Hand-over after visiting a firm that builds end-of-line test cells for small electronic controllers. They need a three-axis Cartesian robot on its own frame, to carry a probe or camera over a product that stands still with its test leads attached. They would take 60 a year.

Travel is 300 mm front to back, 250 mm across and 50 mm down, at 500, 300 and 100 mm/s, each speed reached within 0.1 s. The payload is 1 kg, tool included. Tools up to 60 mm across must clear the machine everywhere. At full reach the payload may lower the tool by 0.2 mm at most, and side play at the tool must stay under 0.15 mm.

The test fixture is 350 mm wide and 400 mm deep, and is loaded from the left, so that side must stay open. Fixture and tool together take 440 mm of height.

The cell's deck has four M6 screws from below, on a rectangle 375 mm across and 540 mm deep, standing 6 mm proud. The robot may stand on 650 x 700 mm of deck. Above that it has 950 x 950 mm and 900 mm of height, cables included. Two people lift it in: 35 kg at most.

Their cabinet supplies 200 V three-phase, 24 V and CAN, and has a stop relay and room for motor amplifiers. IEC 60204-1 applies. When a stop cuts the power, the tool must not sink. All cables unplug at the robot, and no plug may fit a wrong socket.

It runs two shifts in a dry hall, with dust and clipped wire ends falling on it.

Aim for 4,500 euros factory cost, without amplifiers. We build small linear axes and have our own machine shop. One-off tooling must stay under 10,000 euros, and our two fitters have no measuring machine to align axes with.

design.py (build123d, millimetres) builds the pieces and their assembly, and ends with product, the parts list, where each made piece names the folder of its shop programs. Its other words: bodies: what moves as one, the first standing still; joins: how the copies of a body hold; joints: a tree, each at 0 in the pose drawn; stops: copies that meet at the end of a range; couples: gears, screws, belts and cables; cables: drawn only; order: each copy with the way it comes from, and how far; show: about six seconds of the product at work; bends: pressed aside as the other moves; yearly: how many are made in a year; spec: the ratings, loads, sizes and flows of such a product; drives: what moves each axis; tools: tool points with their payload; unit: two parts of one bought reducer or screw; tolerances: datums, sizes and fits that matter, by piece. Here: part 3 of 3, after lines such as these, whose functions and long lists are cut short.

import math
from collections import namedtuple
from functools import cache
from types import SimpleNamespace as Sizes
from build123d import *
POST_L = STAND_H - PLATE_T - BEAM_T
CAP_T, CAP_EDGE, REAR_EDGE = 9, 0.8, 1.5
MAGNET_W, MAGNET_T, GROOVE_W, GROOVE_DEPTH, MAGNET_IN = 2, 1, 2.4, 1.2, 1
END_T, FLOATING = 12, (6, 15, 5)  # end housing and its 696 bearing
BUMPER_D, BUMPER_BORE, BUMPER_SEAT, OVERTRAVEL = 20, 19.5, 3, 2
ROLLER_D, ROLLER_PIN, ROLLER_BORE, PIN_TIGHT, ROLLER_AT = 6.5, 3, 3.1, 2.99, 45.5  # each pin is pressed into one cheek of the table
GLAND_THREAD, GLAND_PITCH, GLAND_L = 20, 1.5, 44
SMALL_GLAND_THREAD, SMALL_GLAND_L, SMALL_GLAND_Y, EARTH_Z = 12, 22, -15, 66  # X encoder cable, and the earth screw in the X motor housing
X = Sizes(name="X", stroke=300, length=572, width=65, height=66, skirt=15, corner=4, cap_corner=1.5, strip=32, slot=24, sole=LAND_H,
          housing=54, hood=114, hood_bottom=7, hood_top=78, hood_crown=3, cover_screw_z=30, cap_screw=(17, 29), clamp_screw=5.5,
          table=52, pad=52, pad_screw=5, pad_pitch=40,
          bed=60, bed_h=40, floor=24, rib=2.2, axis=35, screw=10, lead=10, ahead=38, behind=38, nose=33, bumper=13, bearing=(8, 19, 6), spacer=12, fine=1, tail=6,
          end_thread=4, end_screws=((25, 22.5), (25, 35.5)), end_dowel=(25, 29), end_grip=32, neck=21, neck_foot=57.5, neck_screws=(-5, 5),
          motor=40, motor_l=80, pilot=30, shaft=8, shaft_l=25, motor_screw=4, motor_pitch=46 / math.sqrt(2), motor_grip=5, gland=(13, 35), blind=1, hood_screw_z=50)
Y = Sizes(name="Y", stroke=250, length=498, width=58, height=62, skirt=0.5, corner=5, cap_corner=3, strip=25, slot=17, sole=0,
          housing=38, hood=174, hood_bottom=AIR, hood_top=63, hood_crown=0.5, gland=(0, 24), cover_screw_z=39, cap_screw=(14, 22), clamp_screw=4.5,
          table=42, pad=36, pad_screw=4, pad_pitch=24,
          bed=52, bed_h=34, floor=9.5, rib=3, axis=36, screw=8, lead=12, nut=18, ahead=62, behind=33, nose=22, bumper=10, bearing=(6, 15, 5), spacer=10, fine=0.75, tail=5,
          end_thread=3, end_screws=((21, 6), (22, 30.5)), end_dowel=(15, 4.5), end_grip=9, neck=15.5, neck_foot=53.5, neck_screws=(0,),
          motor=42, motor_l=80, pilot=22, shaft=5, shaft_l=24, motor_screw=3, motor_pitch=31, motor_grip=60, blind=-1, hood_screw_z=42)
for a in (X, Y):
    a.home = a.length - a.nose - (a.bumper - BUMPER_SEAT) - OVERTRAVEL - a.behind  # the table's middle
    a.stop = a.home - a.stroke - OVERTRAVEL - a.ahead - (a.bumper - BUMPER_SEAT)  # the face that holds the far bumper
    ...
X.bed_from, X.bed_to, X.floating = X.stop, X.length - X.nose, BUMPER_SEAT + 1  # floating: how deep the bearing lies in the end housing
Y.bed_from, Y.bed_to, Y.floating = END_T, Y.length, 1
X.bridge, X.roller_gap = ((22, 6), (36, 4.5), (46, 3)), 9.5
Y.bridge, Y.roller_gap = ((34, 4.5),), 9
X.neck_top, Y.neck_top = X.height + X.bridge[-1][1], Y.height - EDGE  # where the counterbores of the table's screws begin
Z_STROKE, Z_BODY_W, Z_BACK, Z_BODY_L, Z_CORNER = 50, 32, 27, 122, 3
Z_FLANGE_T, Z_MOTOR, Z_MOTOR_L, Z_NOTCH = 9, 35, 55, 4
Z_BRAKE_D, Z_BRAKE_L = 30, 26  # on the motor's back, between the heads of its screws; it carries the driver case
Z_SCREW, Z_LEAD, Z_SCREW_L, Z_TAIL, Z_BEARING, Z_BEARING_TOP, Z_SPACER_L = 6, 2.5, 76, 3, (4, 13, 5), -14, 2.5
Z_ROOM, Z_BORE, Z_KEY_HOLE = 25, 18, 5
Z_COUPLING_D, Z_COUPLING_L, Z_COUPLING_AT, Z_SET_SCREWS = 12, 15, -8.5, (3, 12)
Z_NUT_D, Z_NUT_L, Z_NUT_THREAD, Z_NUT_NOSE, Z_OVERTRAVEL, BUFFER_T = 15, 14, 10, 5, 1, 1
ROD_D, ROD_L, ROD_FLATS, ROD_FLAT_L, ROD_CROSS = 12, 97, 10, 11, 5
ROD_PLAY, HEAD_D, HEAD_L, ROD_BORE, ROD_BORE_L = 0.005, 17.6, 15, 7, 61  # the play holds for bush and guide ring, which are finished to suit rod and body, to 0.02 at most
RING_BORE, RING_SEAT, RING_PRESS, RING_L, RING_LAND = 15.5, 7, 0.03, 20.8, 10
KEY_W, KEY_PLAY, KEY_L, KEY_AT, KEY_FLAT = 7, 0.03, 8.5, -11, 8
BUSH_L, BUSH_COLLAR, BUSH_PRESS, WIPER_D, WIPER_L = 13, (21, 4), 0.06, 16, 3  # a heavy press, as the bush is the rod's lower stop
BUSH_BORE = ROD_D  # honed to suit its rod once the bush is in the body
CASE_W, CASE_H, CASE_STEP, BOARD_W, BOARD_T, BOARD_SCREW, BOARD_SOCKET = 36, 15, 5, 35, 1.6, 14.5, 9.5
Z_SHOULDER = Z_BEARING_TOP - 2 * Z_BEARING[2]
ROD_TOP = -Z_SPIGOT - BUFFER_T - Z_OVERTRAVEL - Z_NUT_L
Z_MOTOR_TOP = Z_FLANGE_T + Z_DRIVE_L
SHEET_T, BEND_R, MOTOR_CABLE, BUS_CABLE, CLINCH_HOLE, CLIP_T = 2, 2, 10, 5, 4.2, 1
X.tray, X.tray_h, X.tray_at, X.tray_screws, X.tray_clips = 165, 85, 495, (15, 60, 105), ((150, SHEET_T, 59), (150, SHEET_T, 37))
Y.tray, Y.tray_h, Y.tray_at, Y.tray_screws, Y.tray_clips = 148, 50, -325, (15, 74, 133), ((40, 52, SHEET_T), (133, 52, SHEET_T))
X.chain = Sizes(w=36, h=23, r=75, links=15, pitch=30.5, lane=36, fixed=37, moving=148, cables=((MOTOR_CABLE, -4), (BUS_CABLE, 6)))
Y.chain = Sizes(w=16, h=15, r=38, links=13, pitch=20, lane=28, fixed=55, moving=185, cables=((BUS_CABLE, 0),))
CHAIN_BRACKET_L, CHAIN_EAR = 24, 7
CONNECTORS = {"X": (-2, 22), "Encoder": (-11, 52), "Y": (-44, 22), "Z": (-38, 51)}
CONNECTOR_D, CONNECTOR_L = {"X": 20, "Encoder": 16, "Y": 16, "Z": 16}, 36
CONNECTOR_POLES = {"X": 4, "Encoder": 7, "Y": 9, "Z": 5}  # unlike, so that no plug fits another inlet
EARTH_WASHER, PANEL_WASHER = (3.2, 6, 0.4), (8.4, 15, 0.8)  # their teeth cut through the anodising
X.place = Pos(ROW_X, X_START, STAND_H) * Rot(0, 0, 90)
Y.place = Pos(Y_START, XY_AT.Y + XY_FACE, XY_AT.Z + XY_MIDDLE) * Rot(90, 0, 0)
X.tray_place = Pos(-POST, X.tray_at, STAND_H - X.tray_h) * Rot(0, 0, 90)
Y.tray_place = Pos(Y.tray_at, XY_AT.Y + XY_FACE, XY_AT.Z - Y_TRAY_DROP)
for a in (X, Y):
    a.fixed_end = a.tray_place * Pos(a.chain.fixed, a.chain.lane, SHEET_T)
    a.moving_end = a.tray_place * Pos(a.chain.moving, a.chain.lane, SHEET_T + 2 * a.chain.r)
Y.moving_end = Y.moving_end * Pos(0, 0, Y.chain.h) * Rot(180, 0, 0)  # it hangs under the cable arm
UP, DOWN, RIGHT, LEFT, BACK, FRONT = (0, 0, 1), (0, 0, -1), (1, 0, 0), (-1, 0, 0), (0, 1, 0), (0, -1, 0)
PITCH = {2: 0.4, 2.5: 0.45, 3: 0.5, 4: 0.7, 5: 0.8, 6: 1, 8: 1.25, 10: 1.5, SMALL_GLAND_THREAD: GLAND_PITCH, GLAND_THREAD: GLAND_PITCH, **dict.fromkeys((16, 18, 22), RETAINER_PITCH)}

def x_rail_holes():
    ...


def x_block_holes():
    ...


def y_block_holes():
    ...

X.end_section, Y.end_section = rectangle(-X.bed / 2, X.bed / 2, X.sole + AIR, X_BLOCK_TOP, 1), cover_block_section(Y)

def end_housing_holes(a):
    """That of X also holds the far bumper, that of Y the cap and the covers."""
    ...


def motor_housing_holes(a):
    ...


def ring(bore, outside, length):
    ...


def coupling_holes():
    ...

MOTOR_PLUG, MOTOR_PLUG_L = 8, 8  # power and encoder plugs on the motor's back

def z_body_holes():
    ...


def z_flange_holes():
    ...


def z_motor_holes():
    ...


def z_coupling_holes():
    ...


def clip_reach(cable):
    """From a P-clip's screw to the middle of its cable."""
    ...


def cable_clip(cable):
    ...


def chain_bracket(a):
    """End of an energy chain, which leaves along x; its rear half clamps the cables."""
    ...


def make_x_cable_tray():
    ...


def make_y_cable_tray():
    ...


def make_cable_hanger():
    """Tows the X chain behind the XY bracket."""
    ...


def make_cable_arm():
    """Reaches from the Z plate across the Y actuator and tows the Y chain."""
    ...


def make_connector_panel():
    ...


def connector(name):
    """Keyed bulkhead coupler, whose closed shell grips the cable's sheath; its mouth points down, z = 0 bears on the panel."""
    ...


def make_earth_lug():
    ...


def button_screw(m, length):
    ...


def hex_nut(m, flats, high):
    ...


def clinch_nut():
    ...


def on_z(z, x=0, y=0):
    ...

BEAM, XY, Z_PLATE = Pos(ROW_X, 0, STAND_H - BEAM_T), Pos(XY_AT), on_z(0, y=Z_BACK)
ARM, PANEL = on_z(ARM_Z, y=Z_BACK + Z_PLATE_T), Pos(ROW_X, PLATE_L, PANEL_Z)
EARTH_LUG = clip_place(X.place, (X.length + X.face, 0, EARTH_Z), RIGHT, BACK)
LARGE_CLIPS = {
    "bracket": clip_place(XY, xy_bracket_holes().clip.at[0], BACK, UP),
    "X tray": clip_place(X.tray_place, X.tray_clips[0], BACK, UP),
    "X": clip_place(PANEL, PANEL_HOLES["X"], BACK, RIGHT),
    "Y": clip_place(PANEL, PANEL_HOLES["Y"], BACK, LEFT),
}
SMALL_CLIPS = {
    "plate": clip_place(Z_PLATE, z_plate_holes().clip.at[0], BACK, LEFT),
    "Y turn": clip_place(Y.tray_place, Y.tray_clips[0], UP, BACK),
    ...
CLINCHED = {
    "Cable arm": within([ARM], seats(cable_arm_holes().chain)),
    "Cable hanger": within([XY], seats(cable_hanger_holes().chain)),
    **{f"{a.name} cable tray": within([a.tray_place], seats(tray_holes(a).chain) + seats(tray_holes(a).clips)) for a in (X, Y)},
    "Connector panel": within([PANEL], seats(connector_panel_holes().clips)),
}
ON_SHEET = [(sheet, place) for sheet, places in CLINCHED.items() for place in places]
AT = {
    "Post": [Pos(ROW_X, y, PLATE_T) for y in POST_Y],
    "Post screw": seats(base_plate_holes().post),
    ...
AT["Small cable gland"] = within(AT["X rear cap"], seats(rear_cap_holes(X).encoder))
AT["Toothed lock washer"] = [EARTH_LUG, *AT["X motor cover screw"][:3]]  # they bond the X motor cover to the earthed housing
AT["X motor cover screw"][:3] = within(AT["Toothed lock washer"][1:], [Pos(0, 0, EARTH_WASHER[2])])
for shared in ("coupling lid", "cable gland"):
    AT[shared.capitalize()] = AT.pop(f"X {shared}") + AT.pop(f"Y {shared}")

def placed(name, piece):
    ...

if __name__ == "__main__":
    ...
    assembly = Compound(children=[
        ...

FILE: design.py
        X.tray_place * make_x_cable_tray(),  # X cable tray-1
        *placed("X tray screw", button_screw(4, 8)),  # X tray screw
        *placed("X chain bracket", chain_bracket(X)),  # X chain bracket
        Y.tray_place * make_y_cable_tray(),  # Y cable tray-1
        *placed("Y tray screw", button_screw(4, 8)),  # Y tray screw
        *placed("Y chain bracket", chain_bracket(Y)),  # Y chain bracket
        XY * make_cable_hanger(),  # Cable hanger-1
        *placed("Hanger screw", button_screw(4, 8)),  # Hanger screw
        ARM * make_cable_arm(),  # Cable arm-1
        *placed("Cable arm screw", button_screw(4, 8)),  # Cable arm screw
        PANEL * make_connector_panel(),  # Connector panel-1
        *placed("Panel screw", button_screw(8, 16)),  # Panel screw
        *placed("Panel washer", ring(*PANEL_WASHER)),  # Panel washer
        *placed("X connector", connector("X")),  # X connector
        *placed("Encoder connector", connector("Encoder")),  # Encoder connector
        *placed("Y connector", connector("Y")),  # Y connector
        *placed("Z connector", connector("Z")),  # Z connector
        *placed("X connector nut", hex_nut(CONNECTOR_D["X"], 24, 4)),  # X connector nut
        *placed("Connector nut", hex_nut(CONNECTOR_D["Y"], 19, 3)),  # Connector nut
        *placed("Large cable clip", cable_clip(MOTOR_CABLE)),  # Large cable clip
        *placed("Small cable clip", cable_clip(BUS_CABLE)),  # Small cable clip
        *placed("Long clip screw", button_screw(3, 8)),  # Long clip screw
        *placed("Clip screw", button_screw(3, 6)),  # Clip screw
        *placed("Clinch nut", clinch_nut()),  # Clinch nut
        *placed("Toothed lock washer", ring(*EARTH_WASHER)),  # Toothed lock washer
        EARTH_LUG * Pos(0, 0, EARTH_WASHER[2]) * make_earth_lug(),  # Earth lug-1
        EARTH_LUG * Pos(0, 0, EARTH_WASHER[2] + 0.8) * button_screw(3, 6),  # Earth screw-1
    ])


# ---------------------------------------------------------------- Pieces
def copies(*names):
    """Names of the copies of these pieces; a single copy's name stands for itself."""
    return [c for n in names for c in ([n] if n[-1].isdigit() else [f"{n}-{k + 1}" for k in range(len(AT.get(n, [n])))])]


def of(a, *names):
    return [f"{a.name} {name}" for name in names]


def point(place, x=0, y=0, z=0):
    return [round(v, 3) for v in (place * Pos(x, y, z)).position]


def heading(place, way=UP):
    return [round(v, 6) for v in (place * Pos(way)).position - place.position]


def made(material, finish, *names, **more):
    return {n: {"folder": n.lower().replace(" ", "_"), "material": material, "finish": finish, **more} for n in names}


def bought(what, *names, **more):
    return {n: {"bought": what, **more} for n in names}


def thread(male, d, pitch, start, end):
    return {"male": male, "d": d, "pitch": pitch, "from": [0, 0, start], "to": [0, 0, end]}


def threads(holes):
    return [{"male": False, "d": h.d, "pitch": PITCH[h.d], "from": list(p), "to": list(Vector(p) + Vector(h.way) * h.depth)}
            for h in vars(holes).values() if h.kind == "tap" for p in h.at]


MILLED, EXTRUDED, SHEET = "aluminium 6061-T6", "aluminium 6063-T6", "aluminium 5052-H32"
CLEAR, BLACK, PINK, RED = "anodised aluminium", "#1c1c1c anodised aluminium", "#d9a9d0 anodised aluminium", "#c0282c plastic"
X.hood_finish, Y.hood_finish = CLEAR, "#a0a2a4 anodised aluminium"
X_GUIDE = "LM guide actuator set size 33 (KR3310A, 400 long) without housings: outer rail 60 x 23, inner block with the nut in it, ball screw 10 x 10, ends machined"
Y_GUIDE = "miniature profile rail guide size 12 wide (SRS12WM), rail 350 with two blocks"
X.screw_name, Y.screw_name = X_GUIDE, f"rolled ball screw {Y.screw} x {Y.lead} with flanged nut, ends machined"
X.motor_name = "AC servo motor 40 mm flange, 200 V 100 W, 0.32 N m, 3000 rpm, with absolute encoder"
Y.motor_name = "stepper motor NEMA 17 x 60, 24 V 3 A, 0.5 N m, 0.6 ohm, 1 mH, with encoder and through holes"
Z_MOTOR_NAME = "stepper motor NEMA 14 x 55, 24 V 2 A, 0.2 N m, 0.9 ohm, 1.2 mH, through holes, spring-applied brake 24 V 0.1 N m on its back, rear shaft for the encoder"
Z_SCREW_NAME = "miniature ball screw 6 x 2.5 with threaded nut, ends machined"


def slide_pieces(a):
    locknut = f"M{a.bearing[0]}x{a.fine}"
    return {
        **made(MILLED, CLEAR, *of(a, "motor housing")),
        **made(MILLED, BLACK, *of(a, "end housing", "table")),
        **made(EXTRUDED, CLEAR, *of(a, "side cover")),
        **made(EXTRUDED, a.hood_finish, *of(a, "motor cover")),
        **made("acetal (POM)", RED, *of(a, "front cap", "rear cap")),
        **made("acetal (POM)", "white plastic", *of(a, "strip roller")),
        **made("PA12", "black plastic", *of(a, "table cover")),
        **made("stainless steel 303", "stainless steel", *of(a, "bearing spacer", "bearing retainer")),
        **made("stainless steel 304", "stainless steel", *of(a, "strip clamp")),
        **made("stainless steel 430", "stainless steel", *of(a, "sealing strip"), flexible=True),
        **bought(a.screw_name, *of(a, "ball screw"), material="steel", finish="steel", threads=[thread(True, a.bearing[0], a.fine, a.locknut - 2, a.locknut + 5.5)]),
        **bought("BEARING 696", *of(a, "floating bearing inner ring", "floating bearing outer ring")),
        **bought("angular contact ball bearing {} x {} x {}, matched face to face with light preload".format(*a.bearing),
                 *of(a, "fixed bearing inner ring", "fixed bearing outer ring"), material="steel", finish="steel"),
        **bought(f"ISO4035 {locknut} with thread lock", *of(a, "locknut")),
        **bought(f"slit clamp coupling 19 x 22, bores {a.tail} and {a.shaft}", *of(a, "coupling"), material="aluminium", finish="aluminium", threads=threads(coupling_holes())),
        **bought(a.motor_name, *of(a, "motor"), material="steel", finish="black paint", grams=470),
        **bought(a.motor_name, *of(a, "motor shaft"), material="steel", finish="steel"),
        **bought(f"energy chain {a.chain.w} x {a.chain.h}, R{a.chain.r}, {a.chain.links} links of {a.chain.pitch}, with end brackets and strain relief",
                 *of(a, "chain bracket"), material="PA6", finish="black plastic"),
        **bought(f"flexible magnet strip {MAGNET_W} x {MAGNET_T} x {a.length - 2}", *of(a, "magnet strip"), material="rubber", finish="black rubber"),
        **bought(f"ISO2338 {ROLLER_PIN}x{a.table - 2}", *of(a, "roller pin")),
        **bought("ISO4762 M2.5x6 with thread lock", *of(a, "coupling screw")),
        **bought("ISO2338 4x10", *of(a, "housing dowel", "table dowel")),
        **bought("ISO4762 M4x10 with thread lock", *of(a, "rail screw", "table screw")),
        **bought("ISO7380 M3x6", *of(a, "lid screw")),
        **bought("ISO7380 M3x8", *of(a, "strip screw", "motor cover screw"), finish="zinc steel"),
        **bought("ISO7380 M4x8 with thread lock", *of(a, "tray screw")),
        **bought("ISO7380 M4x12", *of(a, "front cap screw"), finish="zinc steel"),
        **bought("ISO10642 M3x8 with thread lock", *of(a, "table cover screw")),
        **bought("ISO10642 M3x8 with thread lock", *of(a, "side cover screw"), finish="zinc steel"),
    }


PIECES = {
    **made(MILLED, BLACK, "Base plate", "Beam", "XY bracket", "Z plate", "Driver case"),
    **made(EXTRUDED, CLEAR, "Post", "Foot bracket", "Y base"),
    **made(MILLED, CLEAR, "X saddle", "X cover block", "Y nut holder", "Stopper", "Z flange"),
    **made(MILLED, PINK, "Z body"),
    **made(MILLED, "aluminium", "Magnet holder"),
    **made(SHEET, CLEAR, "Coupling lid", "Y cable tray", "Connector panel"),
    **made(SHEET, BLACK, "X cable tray", "Cable hanger", "Cable arm"),
    **made("TPU", "black rubber", "X bumper", "Y bumper"),
    **made("rubber NBR", "black rubber", "Z buffer"),
    **made("stainless steel 303", "stainless steel", "Z rod", "Z bearing spacer", "Z bearing retainer"),
    **made("phosphor bronze", "bronze", "Z bush", "Z guide ring", "Z key"),
    **made("FR4", "#3a7f8c plastic", "Driver board"),
    **made("PA12", "black plastic", "Board cover"),
    **slide_pieces(X),
    **slide_pieces(Y),
    **bought(X_GUIDE, "X outer rail", material="steel", finish="blackened steel", threads=threads(x_rail_holes())),
    **bought(X_GUIDE, "X inner block", material="steel", finish="steel", threads=threads(x_block_holes())),
    **bought(Y.screw_name, "Y ball nut", material="steel", finish="steel"),
    **bought(Y_GUIDE, "Y guide rail", material="stainless steel", finish="stainless steel"),
    **bought(Y_GUIDE, "Y guide block", material="stainless steel", finish="stainless steel", threads=threads(y_block_holes())),
    **bought(Z_MOTOR_NAME, "Z motor", material="steel", finish="#3a3a3a paint", grams=390, threads=threads(z_motor_holes())),
    **bought(Z_MOTOR_NAME, "Z motor shaft", material="steel", finish="steel"),
    **bought(Z_SCREW_NAME, "Z ball screw", material="steel", finish="steel", threads=[thread(True, 4, 0.5, Z_BEARING_TOP + 1, Z_COUPLING_AT - 0.3)]),
    **bought(Z_SCREW_NAME, "Z ball nut", material="steel", finish="steel", threads=[thread(True, Z_NUT_THREAD, 1, 0, -Z_NUT_NOSE)]),
    **bought("slit set-screw coupling 12 x 15, bores 3 and 5", "Z coupling", material="aluminium", finish="aluminium", threads=threads(z_coupling_holes())),
    **bought("angular contact ball bearing {} x {} x {}, matched face to face with light preload".format(*Z_BEARING), "Z bearing inner ring", "Z bearing outer ring",
             material="steel", finish="steel"),
    **bought("rod wiper seal 12 x 16 x 3, NBR", "Z wiper", material="rubber NBR", finish="black rubber"),
    **bought("MAGNET 6x2.5", "Encoder magnet"),  # magnetised across its diameter
    **bought("T-slot nut M8 with holding spring, for slot 13, serrated to conduct", "Slot nut", material="steel", finish="zinc steel", threads=[thread(False, 8, 1.25, -0.5, -13)]),
    **bought("cable gland M20 x 1.5 for 10 mm cable", "Cable gland", material="PA6", finish="black plastic", threads=[thread(True, GLAND_THREAD, GLAND_PITCH, 0, -10)]),
    **bought("cable gland M12 x 1.5 for 5 mm cable", "Small cable gland", material="PA6", finish="black plastic", threads=[thread(True, SMALL_GLAND_THREAD, GLAND_PITCH, 0, -8)]),
    **{f"{name} connector": {"bought": f"keyed circular bulkhead socket M{CONNECTOR_D[name]} with closed shell and cable clamp, {CONNECTOR_POLES[name]} pins, {use}",
                             "material": "brass", "finish": "nickel", "grams": grams, "threads": [thread(True, CONNECTOR_D[name], 1, 0, -16)]}
       for name, use, grams in (("X", "power inlet 630 V 9 A, leading earth bonded to the shell", 60), ("Encoder", "screened signal inlet 60 V 3 A", 35),
                                ("Y", "power and signal inlet 60 V 5 A", 35), ("Z", "power and signal inlet 60 V 5 A", 35))},
    **bought("panel nut M20 x 1", "X connector nut", material="brass", finish="nickel", threads=[thread(False, CONNECTOR_D["X"], 1, 0, 4)]),
    **bought("panel nut M16 x 1", "Connector nut", material="brass", finish="nickel", threads=[thread(False, CONNECTOR_D["Y"], 1, 0, 3)]),
    **bought("P-clip for 10 mm cable", "Large cable clip", material="PA6", finish="black plastic"),
    **bought("P-clip for 5 mm cable", "Small cable clip", material="PA6", finish="black plastic"),
    **bought("crimp ring terminal M3", "Earth lug", material="copper", finish="tin"),
    **bought("toothed lock washer DIN 6798 M3", "Toothed lock washer", material="steel", finish="zinc steel"),
    **bought("toothed lock washer DIN 6798 M8", "Panel washer", material="steel", finish="zinc steel"),
    **bought("CLINCH M3", "Clinch nut"),
    **bought("ISO2338 4x10", "Rail dowel", "Y base dowel"),
    **bought("ISO4026 M3x4 with thread lock", "Z set screw"),
    **bought("ISO4035 M4x0.5 with thread lock", "Z locknut"),
    **bought("ISO4762 M2x16", "Board screw", finish="zinc steel"),
    **bought("ISO4762 M3x8", "Driver case screw"),
    **bought("ISO4762 M3x12 with thread lock", "Z key screw"),
    **bought("ISO4762 M3x10 with thread lock", "Y nut screw"),
    **bought("ISO4762 M3x16", "Y end housing screw", "Y motor housing screw"),
    **bought("ISO4762 M3x30 with thread lock", "Y holder screw"),
    **bought("ISO4762 M3x65", "Y motor screw", "Z motor screw", finish="zinc steel"),
    **bought("ISO4762 M4x12", "X motor screw", "X cover block screw", "Z plate screw", "Z body screw"),
    **bought("ISO4762 M4x16", "X end housing screw"),
    **bought("ISO4762 M4x40", "X motor housing screw", "Y stopper screw"),
    **bought("ISO4762 M5x10 with thread lock", "X saddle screw"),
    **bought("ISO4762 M5x16", "XY bracket screw", "Y base screw"),
    **bought("ISO4762 M8x16", "Bracket screw"),
    **bought("ISO4762 M10x35", "Beam screw"),
    **bought("ISO7380 M3x6", "Clip screw", "Earth screw"),
    **bought("ISO7380 M3x8", "Long clip screw"),
    **bought("ISO7380 M4x8 with thread lock", "Cable arm screw", "Hanger screw"),
    **bought("ISO7380 M8x16", "Panel screw"),
    **bought("ISO10642 M8x25", "Heel screw"),
    **bought("ISO10642 M10x30", "Post screw"),
}


# ---------------------------------------------------------------- Bodies and joints
def turning(a):
    return copies(*of(a, "ball screw", "floating bearing inner ring", "fixed bearing inner ring", "bearing spacer", "locknut", "coupling", "coupling screw", "motor shaft"))


def sliding(a):
    return copies(*of(a, "table", "table screw", "strip roller", "roller pin", "table cover", "table cover screw", "table dowel", "chain bracket-2"))


def on_sheet(sheet, *names):
    """The copies of clinch nuts or clip screws that sit in this sheet."""
    return [f"{name}-{k + 1}" for name in names for k, (owner, _) in enumerate(ON_SHEET) if owner == sheet]


X.number, X.carrier, X.ball_nut, X.far_stop, X.way = 1, "X inner block-1", "X inner block-1", "X end housing-1", FRONT
Y.number, Y.carrier, Y.ball_nut, Y.far_stop, Y.way = 2, "Y nut holder-1", "Y ball nut-1", "Stopper-1", LEFT
Z_TURNING = copies("Z ball screw", "Z bearing inner ring", "Z bearing spacer", "Z locknut", "Z coupling", "Z set screw", "Z motor shaft", "Magnet holder", "Encoder magnet")
Z_SLIDING = copies("Z ball nut", "Z rod", "Z guide ring", "Z key", "Z key screw")
Y_SLIDING = (sliding(Y) + copies("Y guide block", "Y nut holder", "Y holder screw", "Y ball nut", "Y nut screw", "Driver case", "Driver case screw", "Driver board",
                                 "Board screw", "Board cover", "Cable arm", "Cable arm screw", "Small cable clip-1", "Long clip screw-2")
             + on_sheet("Cable arm", "Clip screw", "Clinch nut")
             + [c for c in copies(*PIECES) if c.startswith("Z ") and c not in Z_TURNING + Z_SLIDING + ["Z connector-1"]])
X_SLIDING = (sliding(X) + copies("X inner block", "X saddle", "X saddle screw", "XY bracket", "XY bracket screw", "Stopper", "Coupling lid-2", "Cable gland-2",
                                 "Cable hanger", "Hanger screw", "Long clip screw-1", "Large cable clip-1", "Small cable clip-2", "Small cable clip-3")
             + on_sheet("Cable hanger", "Clip screw", "Clinch nut") + on_sheet("Y cable tray", "Clip screw", "Clinch nut")
             + [c for c in copies(*PIECES) if c.startswith("Y ") and c not in turning(Y) + Y_SLIDING + ["Y connector-1"]])

# ---------------------------------------------------------------- Order of assembly
def put(way, travel, *names):
    return {"put": [c for n in names for c in ([n] if n[0] == "@" else copies(n))], "from": list(way), "travel": travel}


def driven(names, travel=25):
    """Steps that bring in all copies of a fastener, or a list of copies, each along its own axis."""
    ways = {}
    for copy in copies(names) if isinstance(names, str) else names:
        name, _, number = copy.rpartition("-")
        ways.setdefault(tuple(heading(AT[name][int(number) - 1])), []).append(copy)
    return [put(way, travel, *some) for way, some in ways.items()]


def group(name, *steps):
    return {"group": name, "steps": list(steps)}


def slide_steps(a):
    """From the bed with its guide, screw and end housing to the closed actuator."""
    n, k = a.name, a.number
    up, rear, front, far, near = (heading(a.place, way) for way in (UP, RIGHT, LEFT, BACK, FRONT))
    earth = [put(rear, 15, name) for name in ("Toothed lock washer-1", "Earth lug", "Earth screw")] if a is X else []
    bond = [*driven(copies("Toothed lock washer")[1:], 5), *driven("Small cable gland")] if a is X else []
    return [
        group(f"{n} fixed end", put(up, 10, f"{n} motor housing"), *driven(copies(f"{n} housing dowel")[2:], 10),
              *[put(rear, 90, *of(a, f"fixed bearing inner ring-{i}", f"fixed bearing outer ring-{i}")) for i in (1, 2)],
              put(rear, 80, f"{n} bearing retainer"), put(front, 15, f"{n} bumper-2")),
        put(rear, 90, f"@{n} fixed end"), *driven(f"{n} motor housing screw", 110), *earth,
        put(rear, 80, f"{n} bearing spacer"), put(rear, 60, f"{n} locknut"), put(rear, 60, f"{n} coupling"),
        put(rear, 40, *of(a, "motor", "motor shaft")), *driven(f"{n} motor screw", 100), *driven(f"{n} coupling screw", 60),
        put(up, 15, f"Coupling lid-{k}"), *driven(f"{n} lid screw"),
        put(rear, 190, f"{n} motor cover"), put(rear, 20, f"{n} rear cap"), *bond, *driven(f"{n} motor cover screw", 12), put(rear, 20, f"Cable gland-{k}"),
        put(up, 30, f"{n} table"), *driven(f"{n} table screw", 40),
        put(up, 20, f"{n} strip roller-1"), put(far, 60, f"{n} roller pin-1"),
        *[group(f"{n} cover {i}", put(up, 10, f"{n} side cover-{i}"), put(up, 10, f"{n} magnet strip-{i}")) for i in (1, 2)],
        put(far, 30, f"@{n} cover 1"), put(near, 30, f"@{n} cover 2"), *driven(f"{n} side cover screw"),
        put(front, 20, f"{n} front cap"), *driven(f"{n} front cap screw"),
        put(up, 25, f"{n} sealing strip"),
        put(up, 20, *of(a, "strip roller-2", "strip roller-3")), put(far, 60, *of(a, "roller pin-2", "roller pin-3")),
        put(up, 20, f"{n} strip clamp"), *driven(f"{n} strip screw"),
        put(up, 25, f"{n} table cover"), *driven(f"{n} table cover screw"), *driven(f"{n} table dowel"),
    ]


def clinched(sheet, *fittings):
    """A sheet gets its clinch nuts, and what is screwed to them, on the bench."""
    return group(sheet.lower(), put(UP, 10, sheet), *driven(on_sheet(sheet, "Clinch nut"), 5), *driven(fittings, 10), *driven(on_sheet(sheet, "Clip screw"), 10))


def dressed_post(k):
    """Its two brackets go on first, and then clock it on the plate."""
    nuts, screws = copies("Slot nut")[4 * k:4 * k + 4], copies("Bracket screw")[6 * k:6 * k + 6]
    return group(f"post {k + 1}", put(UP, 10, f"Post-{k + 1}"), put(DOWN, 150, *nuts[1::2]), put(DOWN, 150, *nuts[::2]),
                 put(DOWN, 150, *copies("Foot bracket")[2 * k:2 * k + 2]), *driven(screws[:2] + screws[3:5], 30))


ORDER = [
    *map(dressed_post, range(3)),
    put(UP, 10, "Base plate"), *[put(UP, 20, f"@post {k}") for k in (1, 2, 3)],
    *driven("Post screw", 40), *driven("Heel screw", 40), *driven(copies("Bracket screw")[2::3], 30),
    *[put(UP, POST_L, nut) for nut in copies("Slot nut")[-2:]],
    put(UP, 20, "Beam"), *driven("Beam screw", 70), *driven("Rail dowel"),
    put(UP, 30, "X outer rail", "X inner block", "X ball screw"), *driven(copies("X rail screw")[:-2], 40),
    {**put(UP, 40, *copies("X rail screw")[-2:]), "aside": {"X inner block-1": [0, -50, 0]}},
    put(UP, 20, "X saddle"), *driven("X saddle screw"),
    group("X free end", put(UP, 10, "X end housing"), *driven(copies("X housing dowel")[:2], 10),
          put(BACK, 20, "X floating bearing inner ring", "X floating bearing outer ring"), put(BACK, 15, "X bumper-1")),
    put(FRONT, 30, "@X free end"), *driven("X end housing screw"), put(UP, 20, "X cover block"), *driven("X cover block screw"),
    *slide_steps(X),
    put(UP, 30, "XY bracket"), *driven("XY bracket screw"), *driven("Y base dowel"),
    group("Y actuator", put(FRONT, 10, "Y base"), put(FRONT, 40, "Y guide rail"), *driven("Y rail screw", 40),
          *[put(RIGHT, 140, guide) for guide in copies("Y guide block")], put(RIGHT, 140, "Y nut holder"), *driven("Y holder screw", 45),
          put(LEFT, 720, "Y ball screw", "Y ball nut"), *driven("Y nut screw"),
          group("Y stop", put(FRONT, 10, "Stopper"), put(RIGHT, 15, "Y bumper-1")), put(LEFT, 170, "@Y stop"), *driven("Y stopper screw", 60),
          put(LEFT, 20, "Y floating bearing inner ring", "Y floating bearing outer ring"),
          group("Y free end", put(FRONT, 10, "Y end housing"), *driven(copies("Y housing dowel")[:2], 10)),
          put(LEFT, 25, "@Y free end"), *driven("Y end housing screw"), *slide_steps(Y)),
    put(FRONT, 80, "@Y actuator"), *driven("Y base screw"),
    put(FRONT, 20, "Z plate"), *driven("Z plate screw"),
    group("Z ram", put(UP, 10, "Z rod"), put(UP, 70, "Z ball screw", "Z ball nut"), put(UP, 50, "Z guide ring")),
    group("Z gland", put(UP, 10, "Z bush"), put(UP, 10, "Z buffer-2")),  # the bush is honed in the body, before wiper and rod follow
    group("Z drive", put(UP, 10, "Z motor", "Z motor shaft"), put(DOWN, 20, "Z coupling"), put(BACK, 15, "Z set screw-2"),
          put(UP, 15, "Magnet holder"), put(UP, 10, "Encoder magnet")),
    group("Z spindle", put(UP, 10, "Z flange"), *[put(UP, 40, f"Z bearing inner ring-{k}", f"Z bearing outer ring-{k}") for k in (1, 2)],
          put(DOWN, 10, "Z buffer-1"), put(DOWN, 40, "@Z ram"), put(UP, 30, "Z bearing spacer"), put(UP, 30, "Z locknut"), put(UP, 30, "Z bearing retainer")),
    group("Z actuator", put(UP, 10, "Z body"), put(DOWN, 40, "@Z gland"), put(DOWN, 30, "Z wiper"), put(UP, 150, "@Z spindle"), put(BACK, 30, "Z key"), put(BACK, 30, "Z key screw"),
          put(UP, 30, "@Z drive"), *driven("Z motor screw", 75), put(BACK, 30, "Z set screw-1"),
          put(UP, 25, "Driver case"), *driven("Driver case screw"), put(UP, 15, "Driver board"), put(UP, 25, "Board cover"), *driven("Board screw")),
    put(FRONT, 30, "@Z actuator"), *driven("Z body screw", 17),
    clinched("Cable hanger", "X chain bracket-2"), put(DOWN, 30, "@cable hanger"), *driven("Hanger screw"),
    clinched("Cable arm", "Y chain bracket-2"), put(UP, 60, "@cable arm"), *driven("Cable arm screw"),
    clinched("Y cable tray", "Y chain bracket-1", "Small cable clip-2", "Small cable clip-3"), put(BACK, 40, "@y cable tray"), *driven("Y tray screw"),
    clinched("X cable tray", "X chain bracket-1", "Large cable clip-2", "Small cable clip-4"), put(LEFT, 40, "@x cable tray"), *driven("X tray screw"),
    clinched("Connector panel", *copies("Large cable clip")[2:], *copies("Small cable clip")[4:]),
    put(BACK, 20, "@connector panel"), *driven("Panel washer"), *driven("Panel screw"),
    put(UP, 25, *[f"{name} connector" for name in CONNECTORS]), *driven("Connector nut"), *driven("X connector nut"),
    *driven(["Large cable clip-1", "Small cable clip-1"], 15), *driven("Long clip screw", 15),
]


# ---------------------------------------------------------------- Cables
def through(body, clip, d, way):
    """The two points at which a cable enters and leaves a P-clip."""
    middle = Vector(point(clip, 0, clip_reach(d), d / 2 + CLIP_T))
    return [[body, list(middle + Vector(way) * step), list(way)] for step in (-5, 5)]


def beside(stop, x, y, z, way, body=None):
    """A further point of a cable, measured from one that it has."""
    return [body or stop[0], list(Vector(stop[1]) + Vector(x, y, z)), list(way)]


def u_turn(start, end):
    """The far point and the end of a half circle from one point of a cable towards the next."""
    here, there, way = Vector(start[1]), Vector(end[1]), Vector(start[2])
    across = there - here - way * (there - here).dot(way)
    return [beside(start, *(across / 2 + way * across.length / 2), across.normalized()), beside(start, *across, -way)]


def chain_way(a, offset=0, past=0):
    """Along an energy chain from its moving to its fixed bracket. It trails behind the carriage, clear of the tool, and bends no cable under 7.5 diameters."""
    c, (moving, fixed), way = a.chain, ("x carriage", "frame") if a is X else ("y carriage", "x carriage"), Vector(a.way)
    bend = (c.links * c.pitch - math.pi * c.r + c.fixed + c.moving) / 2
    stops = [(moving, c.moving - past, 2 * c.r, -way), (fixed, bend, 2 * c.r, -way), (fixed, bend + c.r, c.r, DOWN), (fixed, bend, 0, way), (fixed, c.fixed - past, 0, way)]
    return [[body, point(a.tray_place, x, c.lane + offset, SHEET_T + c.h / 2 + z), list(toward)] for body, x, z, toward in stops]


def in_chain(a, d):
    return chain_way(a, dict(a.chain.cables)[d], CHAIN_BRACKET_L + d / 2)


def cable(d, stops, finish="black rubber"):
    return {"d": d, "finish": finish, "through": stops}


def energy_chain(a):
    return cable(a.chain.h, chain_way(a), "black plastic")


def from_gland(body, place, length):
    return [[body, point(place, z=z), heading(place)] for z in (-CAP_T - 1, length)]


X.outlet, Y.outlet = (from_gland(body, place, GLAND_L) for body, place in zip(("frame", "x carriage"), AT["Cable gland"]))
ENCODER_OUTLET = from_gland("frame", AT["Small cable gland"][0], SMALL_GLAND_L)


def motor_lead(a, side, outlet):
    """From the motor's power plug (side 1) or encoder plug (side -1) to the cable's sheath."""
    plug = point(a.place, a.length + a.face + a.motor_l + MOTOR_PLUG_L, side * MOTOR_PLUG, a.axis)
    return cable(3, [[outlet[0][0], plug, heading(a.place, RIGHT)], outlet[0]])


def to_connector(name, clips, d):
    return [*through("frame", clips[name], d, DOWN), ["frame", point(PANEL, *CONNECTORS[name], SHEET_T + CONNECTOR_L), list(DOWN)]]


def along_beam(clips, d):
    """Through the X chain, back along the tray's wall and down behind the rear post."""
    chain, clip = in_chain(X, d), through("frame", clips["X tray"], d, BACK)
    over = [*u_turn(chain[-1], beside(chain[-1], 0, 0, 6 * d, BACK)), beside(clip[0], 0, -70, 0, BACK)]  # the thin cable rises first, and crosses the thick one
    return [*chain, *(u_turn(chain[-1], clip[0]) if d == MOTOR_CABLE else over), *clip, beside(clip[1], 0, 3 * d, -3 * d, DOWN), beside(clip[1], 0, 3 * d, -8 * d, DOWN)]


def x_cable(name, outlet, clips, d, turn):
    """Turns back under the X motor, and goes down the rear post."""
    under, end = u_turn(outlet[1], beside(outlet[1], *turn, FRONT)), to_connector(name, clips, d)
    ahead = beside(under[1], 0, end[0][1][1] + 7 * d - under[1][1][1], 0, FRONT)
    return cable(d, [*outlet, *under, ahead, beside(ahead, 0, -3 * d, -3 * d, DOWN), *end])


def y_cable():
    clip = through("x carriage", LARGE_CLIPS["bracket"], MOTOR_CABLE, LEFT)
    return cable(MOTOR_CABLE, [*Y.outlet, *u_turn(Y.outlet[1], beside(Y.outlet[1], 0, 64, -20, LEFT)), *clip, beside(clip[1], -52, 9, -25, (-0.74, 0.37, -0.56)),
                               *along_beam(LARGE_CLIPS, MOTOR_CABLE), *to_connector("Y", LARGE_CLIPS, MOTOR_CABLE)])


def z_cable():
    plug = ["y carriage", point(on_z(Z_MOTOR_TOP + CASE_H + BOARD_T + 2, -BOARD_SOCKET, BOARD_W / 2)), list(BACK)]
    plate, chain = through("y carriage", SMALL_CLIPS["plate"], BUS_CABLE, DOWN), in_chain(Y, BUS_CABLE)
    tray = [stop for name in ("Y turn", "Y tray") for stop in through("x carriage", SMALL_CLIPS[name], BUS_CABLE, RIGHT)]
    beam = along_beam(SMALL_CLIPS, BUS_CABLE)
    return cable(BUS_CABLE, [plug, beside(plug, 0, 22, -22, DOWN), *plate, beside(plate[1], -14, 13, -19, (-0.75, 0.66, 0)),
                             beside(chain[0], -16, -17, 3, (0, 1, -0.15)), *chain, *u_turn(chain[-1], tray[0]), *tray,
                             beside(beam[0], -18, -18, 0, RIGHT), *beam, *to_connector("Z", SMALL_CLIPS, BUS_CABLE)])


def z_motor_lead(pin):
    """Pins 1 to 4 feed the winding, 5 and 6 the brake."""
    x = (pin - 2.5) * 1.25
    plug = ["y carriage", point(on_z(Z_MOTOR_TOP + CASE_H + BOARD_T + 2, BOARD_SOCKET + x, BOARD_W / 2)), list(BACK)]
    return cable(1, [plug, beside(plug, -2, 8, -14, DOWN), beside(plug, -2, 8, -14 - Z_BRAKE_L, DOWN),
                     ["y carriage", point(on_z(Z_FLANGE_T + Z_MOTOR_L - 9, 7 + x, Z_MOTOR / 2 + 2)), list(FRONT)]])


def earth_wire():
    """From the lug on the X motor housing to the power cable's earth core, inside the motor cover."""
    lug = ["frame", point(EARTH_LUG, 0, 12, 2), list(LEFT)]
    return cable(2, [lug, beside(lug, -12, 12, -4, BACK), beside(X.outlet[0], -12, -24, 0, BACK), X.outlet[0]], "green plastic")


def fits(datum, holes, *names):
    """These bores are H7, and placed from the face that the piece seats on."""
    bores = [getattr(holes, name) for name in names]
    return {"general": "ISO 2768-mK", "datums": [datum],
            "features": [{"at": list(Vector(p) + Vector(h.way) * h.depth / 2), "d": h.d, "size": "H7", "position": 0.03} for h in bores for p in h.at]}


def rounds(*bands):
    """The running and the press fit of a turned piece, each as diameter, z and band."""
    return {"general": "ISO 2768-mK", "features": [{"at": [0, 0, z], "d": d, "size": size, "ra": 0.8} for d, z, size in bands]}


def flanks(width, y, z):
    """The two sliding faces of the key, or of its slot."""
    return {"general": "ISO 2768-mK", "features": [{"at": [side * width / 2, y, z], "place": 0.012} for side in (-1, 1)]}


Z_BODY_FITS = fits([0, Z_MOTOR / 2, 0], z_body_holes(), "room", "guide")
Z_BODY_FITS["features"][-1]["size"] = "H6"  # the guide ring runs in it
Z_BODY_FITS["features"] += flanks(KEY_W, KEY_FLAT + KEY_L / 2, ROD_TOP + KEY_AT)["features"]

product = {
    "name": "Three-axis Cartesian robot on a frame",
    "yearly": 60,
    "pieces": PIECES,
    "bodies": {"frame": ["Base plate-1"], "x screw": turning(X), "x carriage": X_SLIDING, "y screw": turning(Y), "y carriage": Y_SLIDING,
               "z screw": Z_TURNING, "z rod": Z_SLIDING},
    "joins": [
        *[[pin, "Beam-1", "press"] for pin in copies("Rail dowel")], *[[pin, "XY bracket-1", "press"] for pin in copies("Y base dowel")],
        *[[pin, f"{a.name} table-1", "press"] for a in (X, Y) for pin in copies(*of(a, "table dowel", "roller pin"))],
        *[[pin, f"{a.name} {end} housing-1", "press"] for a in (X, Y) for pin, end in zip(copies(f"{a.name} housing dowel"), ("end", "end", "motor", "motor"))],
        *[[f"{a.name} bumper-1", a.far_stop, "press"] for a in (X, Y)],
        *[[f"{a.name} bumper-2", f"{a.name} motor housing-1", "press"] for a in (X, Y)],
        *[[*of(a, "floating bearing inner ring-1", "ball screw-1"), "press"] for a in (X, Y)],
        *[[*of(a, "coupling-1", shaft), "clamp"] for a in (X, Y) for shaft in ("ball screw-1", "motor shaft-1")],
        *[[*of(a, f"magnet strip-{k}", f"side cover-{k}"), "glue"] for a in (X, Y) for k in (1, 2)],
        ["Z bush-1", "Z body-1", "press"], ["Z wiper-1", "Z bush-1", "press"], ["Z buffer-1", "Z flange-1", "glue"], ["Z buffer-2", "Z bush-1", "glue"],
        ["Z guide ring-1", "Z rod-1", "press"], ["Magnet holder-1", "Z motor shaft-1", "glue"], ["Encoder magnet-1", "Magnet holder-1", "glue"],
        *[[nut, f"{sheet}-1", "press"] for sheet in CLINCHED for nut in on_sheet(sheet, "Clinch nut")],
    ],
    "joints": [
        {"name": "x", "type": "slide", "on": "frame", "moves": "x carriage", "at": point(X.place, X.home, 0, X.axis), "axis": X.way, "range": [0, X.stroke]},
        {"name": "y", "type": "slide", "on": "x carriage", "moves": "y carriage", "at": point(Y.place, Y.home, 0, Y.axis), "axis": Y.way, "range": [0, Y.stroke]},
        {"name": "z", "type": "slide", "on": "y carriage", "moves": "z rod", "at": point(on_z(-Z_BODY_L)), "axis": DOWN, "range": [0, Z_STROKE]},
        {"name": "x screw", "type": "hinge", "on": "frame", "moves": "x screw", "at": point(X.place, X.length + X.seat, 0, X.axis), "axis": X.way},
        {"name": "y screw", "type": "hinge", "on": "x carriage", "moves": "y screw", "at": point(Y.place, Y.length + Y.seat, 0, Y.axis), "axis": Y.way},
        {"name": "z screw", "type": "hinge", "on": "y carriage", "moves": "z screw", "at": point(on_z(Z_SHOULDER)), "axis": DOWN},
    ],
    "stops": [
        *[{"joint": a.name.lower(), "at": -OVERTRAVEL, "between": [a.carrier, f"{a.name} bumper-2"]} for a in (X, Y)],
        *[{"joint": a.name.lower(), "at": a.stroke + OVERTRAVEL, "between": [a.ball_nut, f"{a.name} bumper-1"]} for a in (X, Y)],
        {"joint": "z", "at": -Z_OVERTRAVEL, "between": ["Z ball nut-1", "Z buffer-1"]},
        {"joint": "z", "at": Z_STROKE + Z_OVERTRAVEL, "between": ["Z rod-1", "Z buffer-2"]},
    ],
    "couples": [{"follows": f"{n.lower()} screw", "drive": n.lower(), "ratio": -360 / lead, "between": [f"{n} ball screw-1", nut], "unit": True}
                for n, lead, nut in (("X", X.lead, X.ball_nut), ("Y", Y.lead, Y.ball_nut), ("Z", Z_LEAD, "Z ball nut-1"))],
    "bends": [[f"{a.name} sealing strip-1", other] for a in (X, Y) for other in copies(*of(a, "strip roller", "roller pin", "table", "table cover"))],
    "drives": [
        {"joint": "x", "by": ["X motor-1", "X motor shaft-1"], "rated": 180, "peak": 540, "speed": 500, "brake": False},
        # 300 mm/s is 1500 rpm: 18.5 V of back EMF; 90 N takes 0.19 N m, 1.6 A and 23 V before phase advance. The peak, 0.42 N m, is for starting.
        {"joint": "y", "by": ["Y motor-1", "Y motor shaft-1"], "rated": 90, "peak": 200, "speed": 300, "brake": False},
        # 100 mm/s is 2400 rpm: 17.8 V of back EMF; the peak takes 0.035 N m, 0.5 A and 20 V, so the board limits the winding to 0.8 A.
        # Without power the payload turns the Z screw with 4 mN m; the brake holds 100 mN m.
        {"joint": "z", "by": ["Z motor-1", "Z motor shaft-1"], "rated": 40, "peak": 80, "speed": 100, "brake": True},
    ],
    # A tool up to 68 across clears frame, trays, chains and cables over all three strokes.
    "tools": [{"on": "Z rod-1", "at": point(on_z(ROD_TOP - ROD_L)), "payload_kg": 1}],
    # The cabinet is the customer's; it holds the fuses, and its two-channel stop relay cuts all three power rails, and with them the Z brake's coil. No fans or outside sensors.
    # 200 V three-phase, 1 A (3 A peak), X servo amplifier -> X connector -> X power cable -> X motor; its earth core also goes to the lug on the X motor housing.
    # 5 V 0.15 A, data and battery, X servo amplifier -> Encoder connector -> screened encoder cable -> X encoder.
    # 24 V, 3 A a phase, Y stepper driver -> Y connector -> Y hybrid cable, X chain -> Y motor; 5 V 0.1 A and A, B, index for its encoder in the same cable.
    # 24 V, 0.8 A and CAN -> Z connector -> bus cable, X and Y chains -> Driver board J1; its bridge gives 0.8 A a phase -> J4 -> motor lead -> Z motor.
    # The board switches 0.2 A of the same 24 V -> J4 -> motor lead -> Z brake, once the winding holds.
    # 24 V, 0.03 A for the logic, in the same cable and not cut by the stop relay -> J1 -> 3.3 V converter -> controller, CAN transceiver and Z encoder chip.
    # X is absolute. At power-on Y and Z creep to the buffer at the motor end on reduced current (about 50 N), and take the next encoder zero as home.
    "cables": [x_cable("X", X.outlet, LARGE_CLIPS, MOTOR_CABLE, (0, 0, -60)), motor_lead(X, 1, X.outlet), earth_wire(),
               x_cable("Encoder", ENCODER_OUTLET, SMALL_CLIPS, BUS_CABLE, (-18, 0, -40)), motor_lead(X, -1, ENCODER_OUTLET),
               y_cable(), *[motor_lead(Y, side, Y.outlet) for side in (-1, 1)], z_cable(), *map(z_motor_lead, (1, 2, 3, 4, 5, 6)), energy_chain(X), energy_chain(Y)],
    "order": ORDER,
    "show": [
        {"move": {"x": 60, "y": Y.stroke}, "seconds": 1.1}, {"move": {"z": Z_STROKE}, "seconds": 0.6}, {"move": {"z": 0}, "seconds": 0.6},
        {"move": {"x": X.stroke, "y": 90}, "seconds": 1.2}, {"move": {"z": Z_STROKE}, "seconds": 0.6}, {"move": {"z": 0}, "seconds": 0.6},
        {"move": {"x": 0, "y": 0}, "seconds": 1.3},
    ],
    "tolerances": {
        **{f"{a.name} motor housing": fits([a.bed_to - a.length, 0, a.sole + 3], motor_housing_holes(a), "pilot", "seat", "dowel") for a in (X, Y)},
        **{f"{a.name} end housing": fits([END_T, 0, a.sole + 3], end_housing_holes(a), "seat", "dowel") for a in (X, Y)},
        "Z flange": fits([0, Z_MOTOR / 2, 0], z_flange_holes(), "pilot", "seat"),
        "Z body": Z_BODY_FITS,
        "Z key": flanks(KEY_W - KEY_PLAY, 0, KEY_L / 2),
        "Z rod": rounds((ROD_D - ROD_PLAY, -ROD_L / 2, "h6"), (RING_BORE + RING_PRESS, -RING_SEAT / 2, "h6")),
        "Z guide ring": rounds((Z_BORE - ROD_PLAY, RING_L - RING_LAND / 2, "h6"), (RING_BORE, RING_SEAT / 2, "H6")),
        "Z bush": rounds((BUSH_BORE, BUSH_L / 2, "H6"), (Z_BORE + BUSH_PRESS, BUSH_L / 2, "h6")),
    },
    "spec": {"grams": 27000},
}
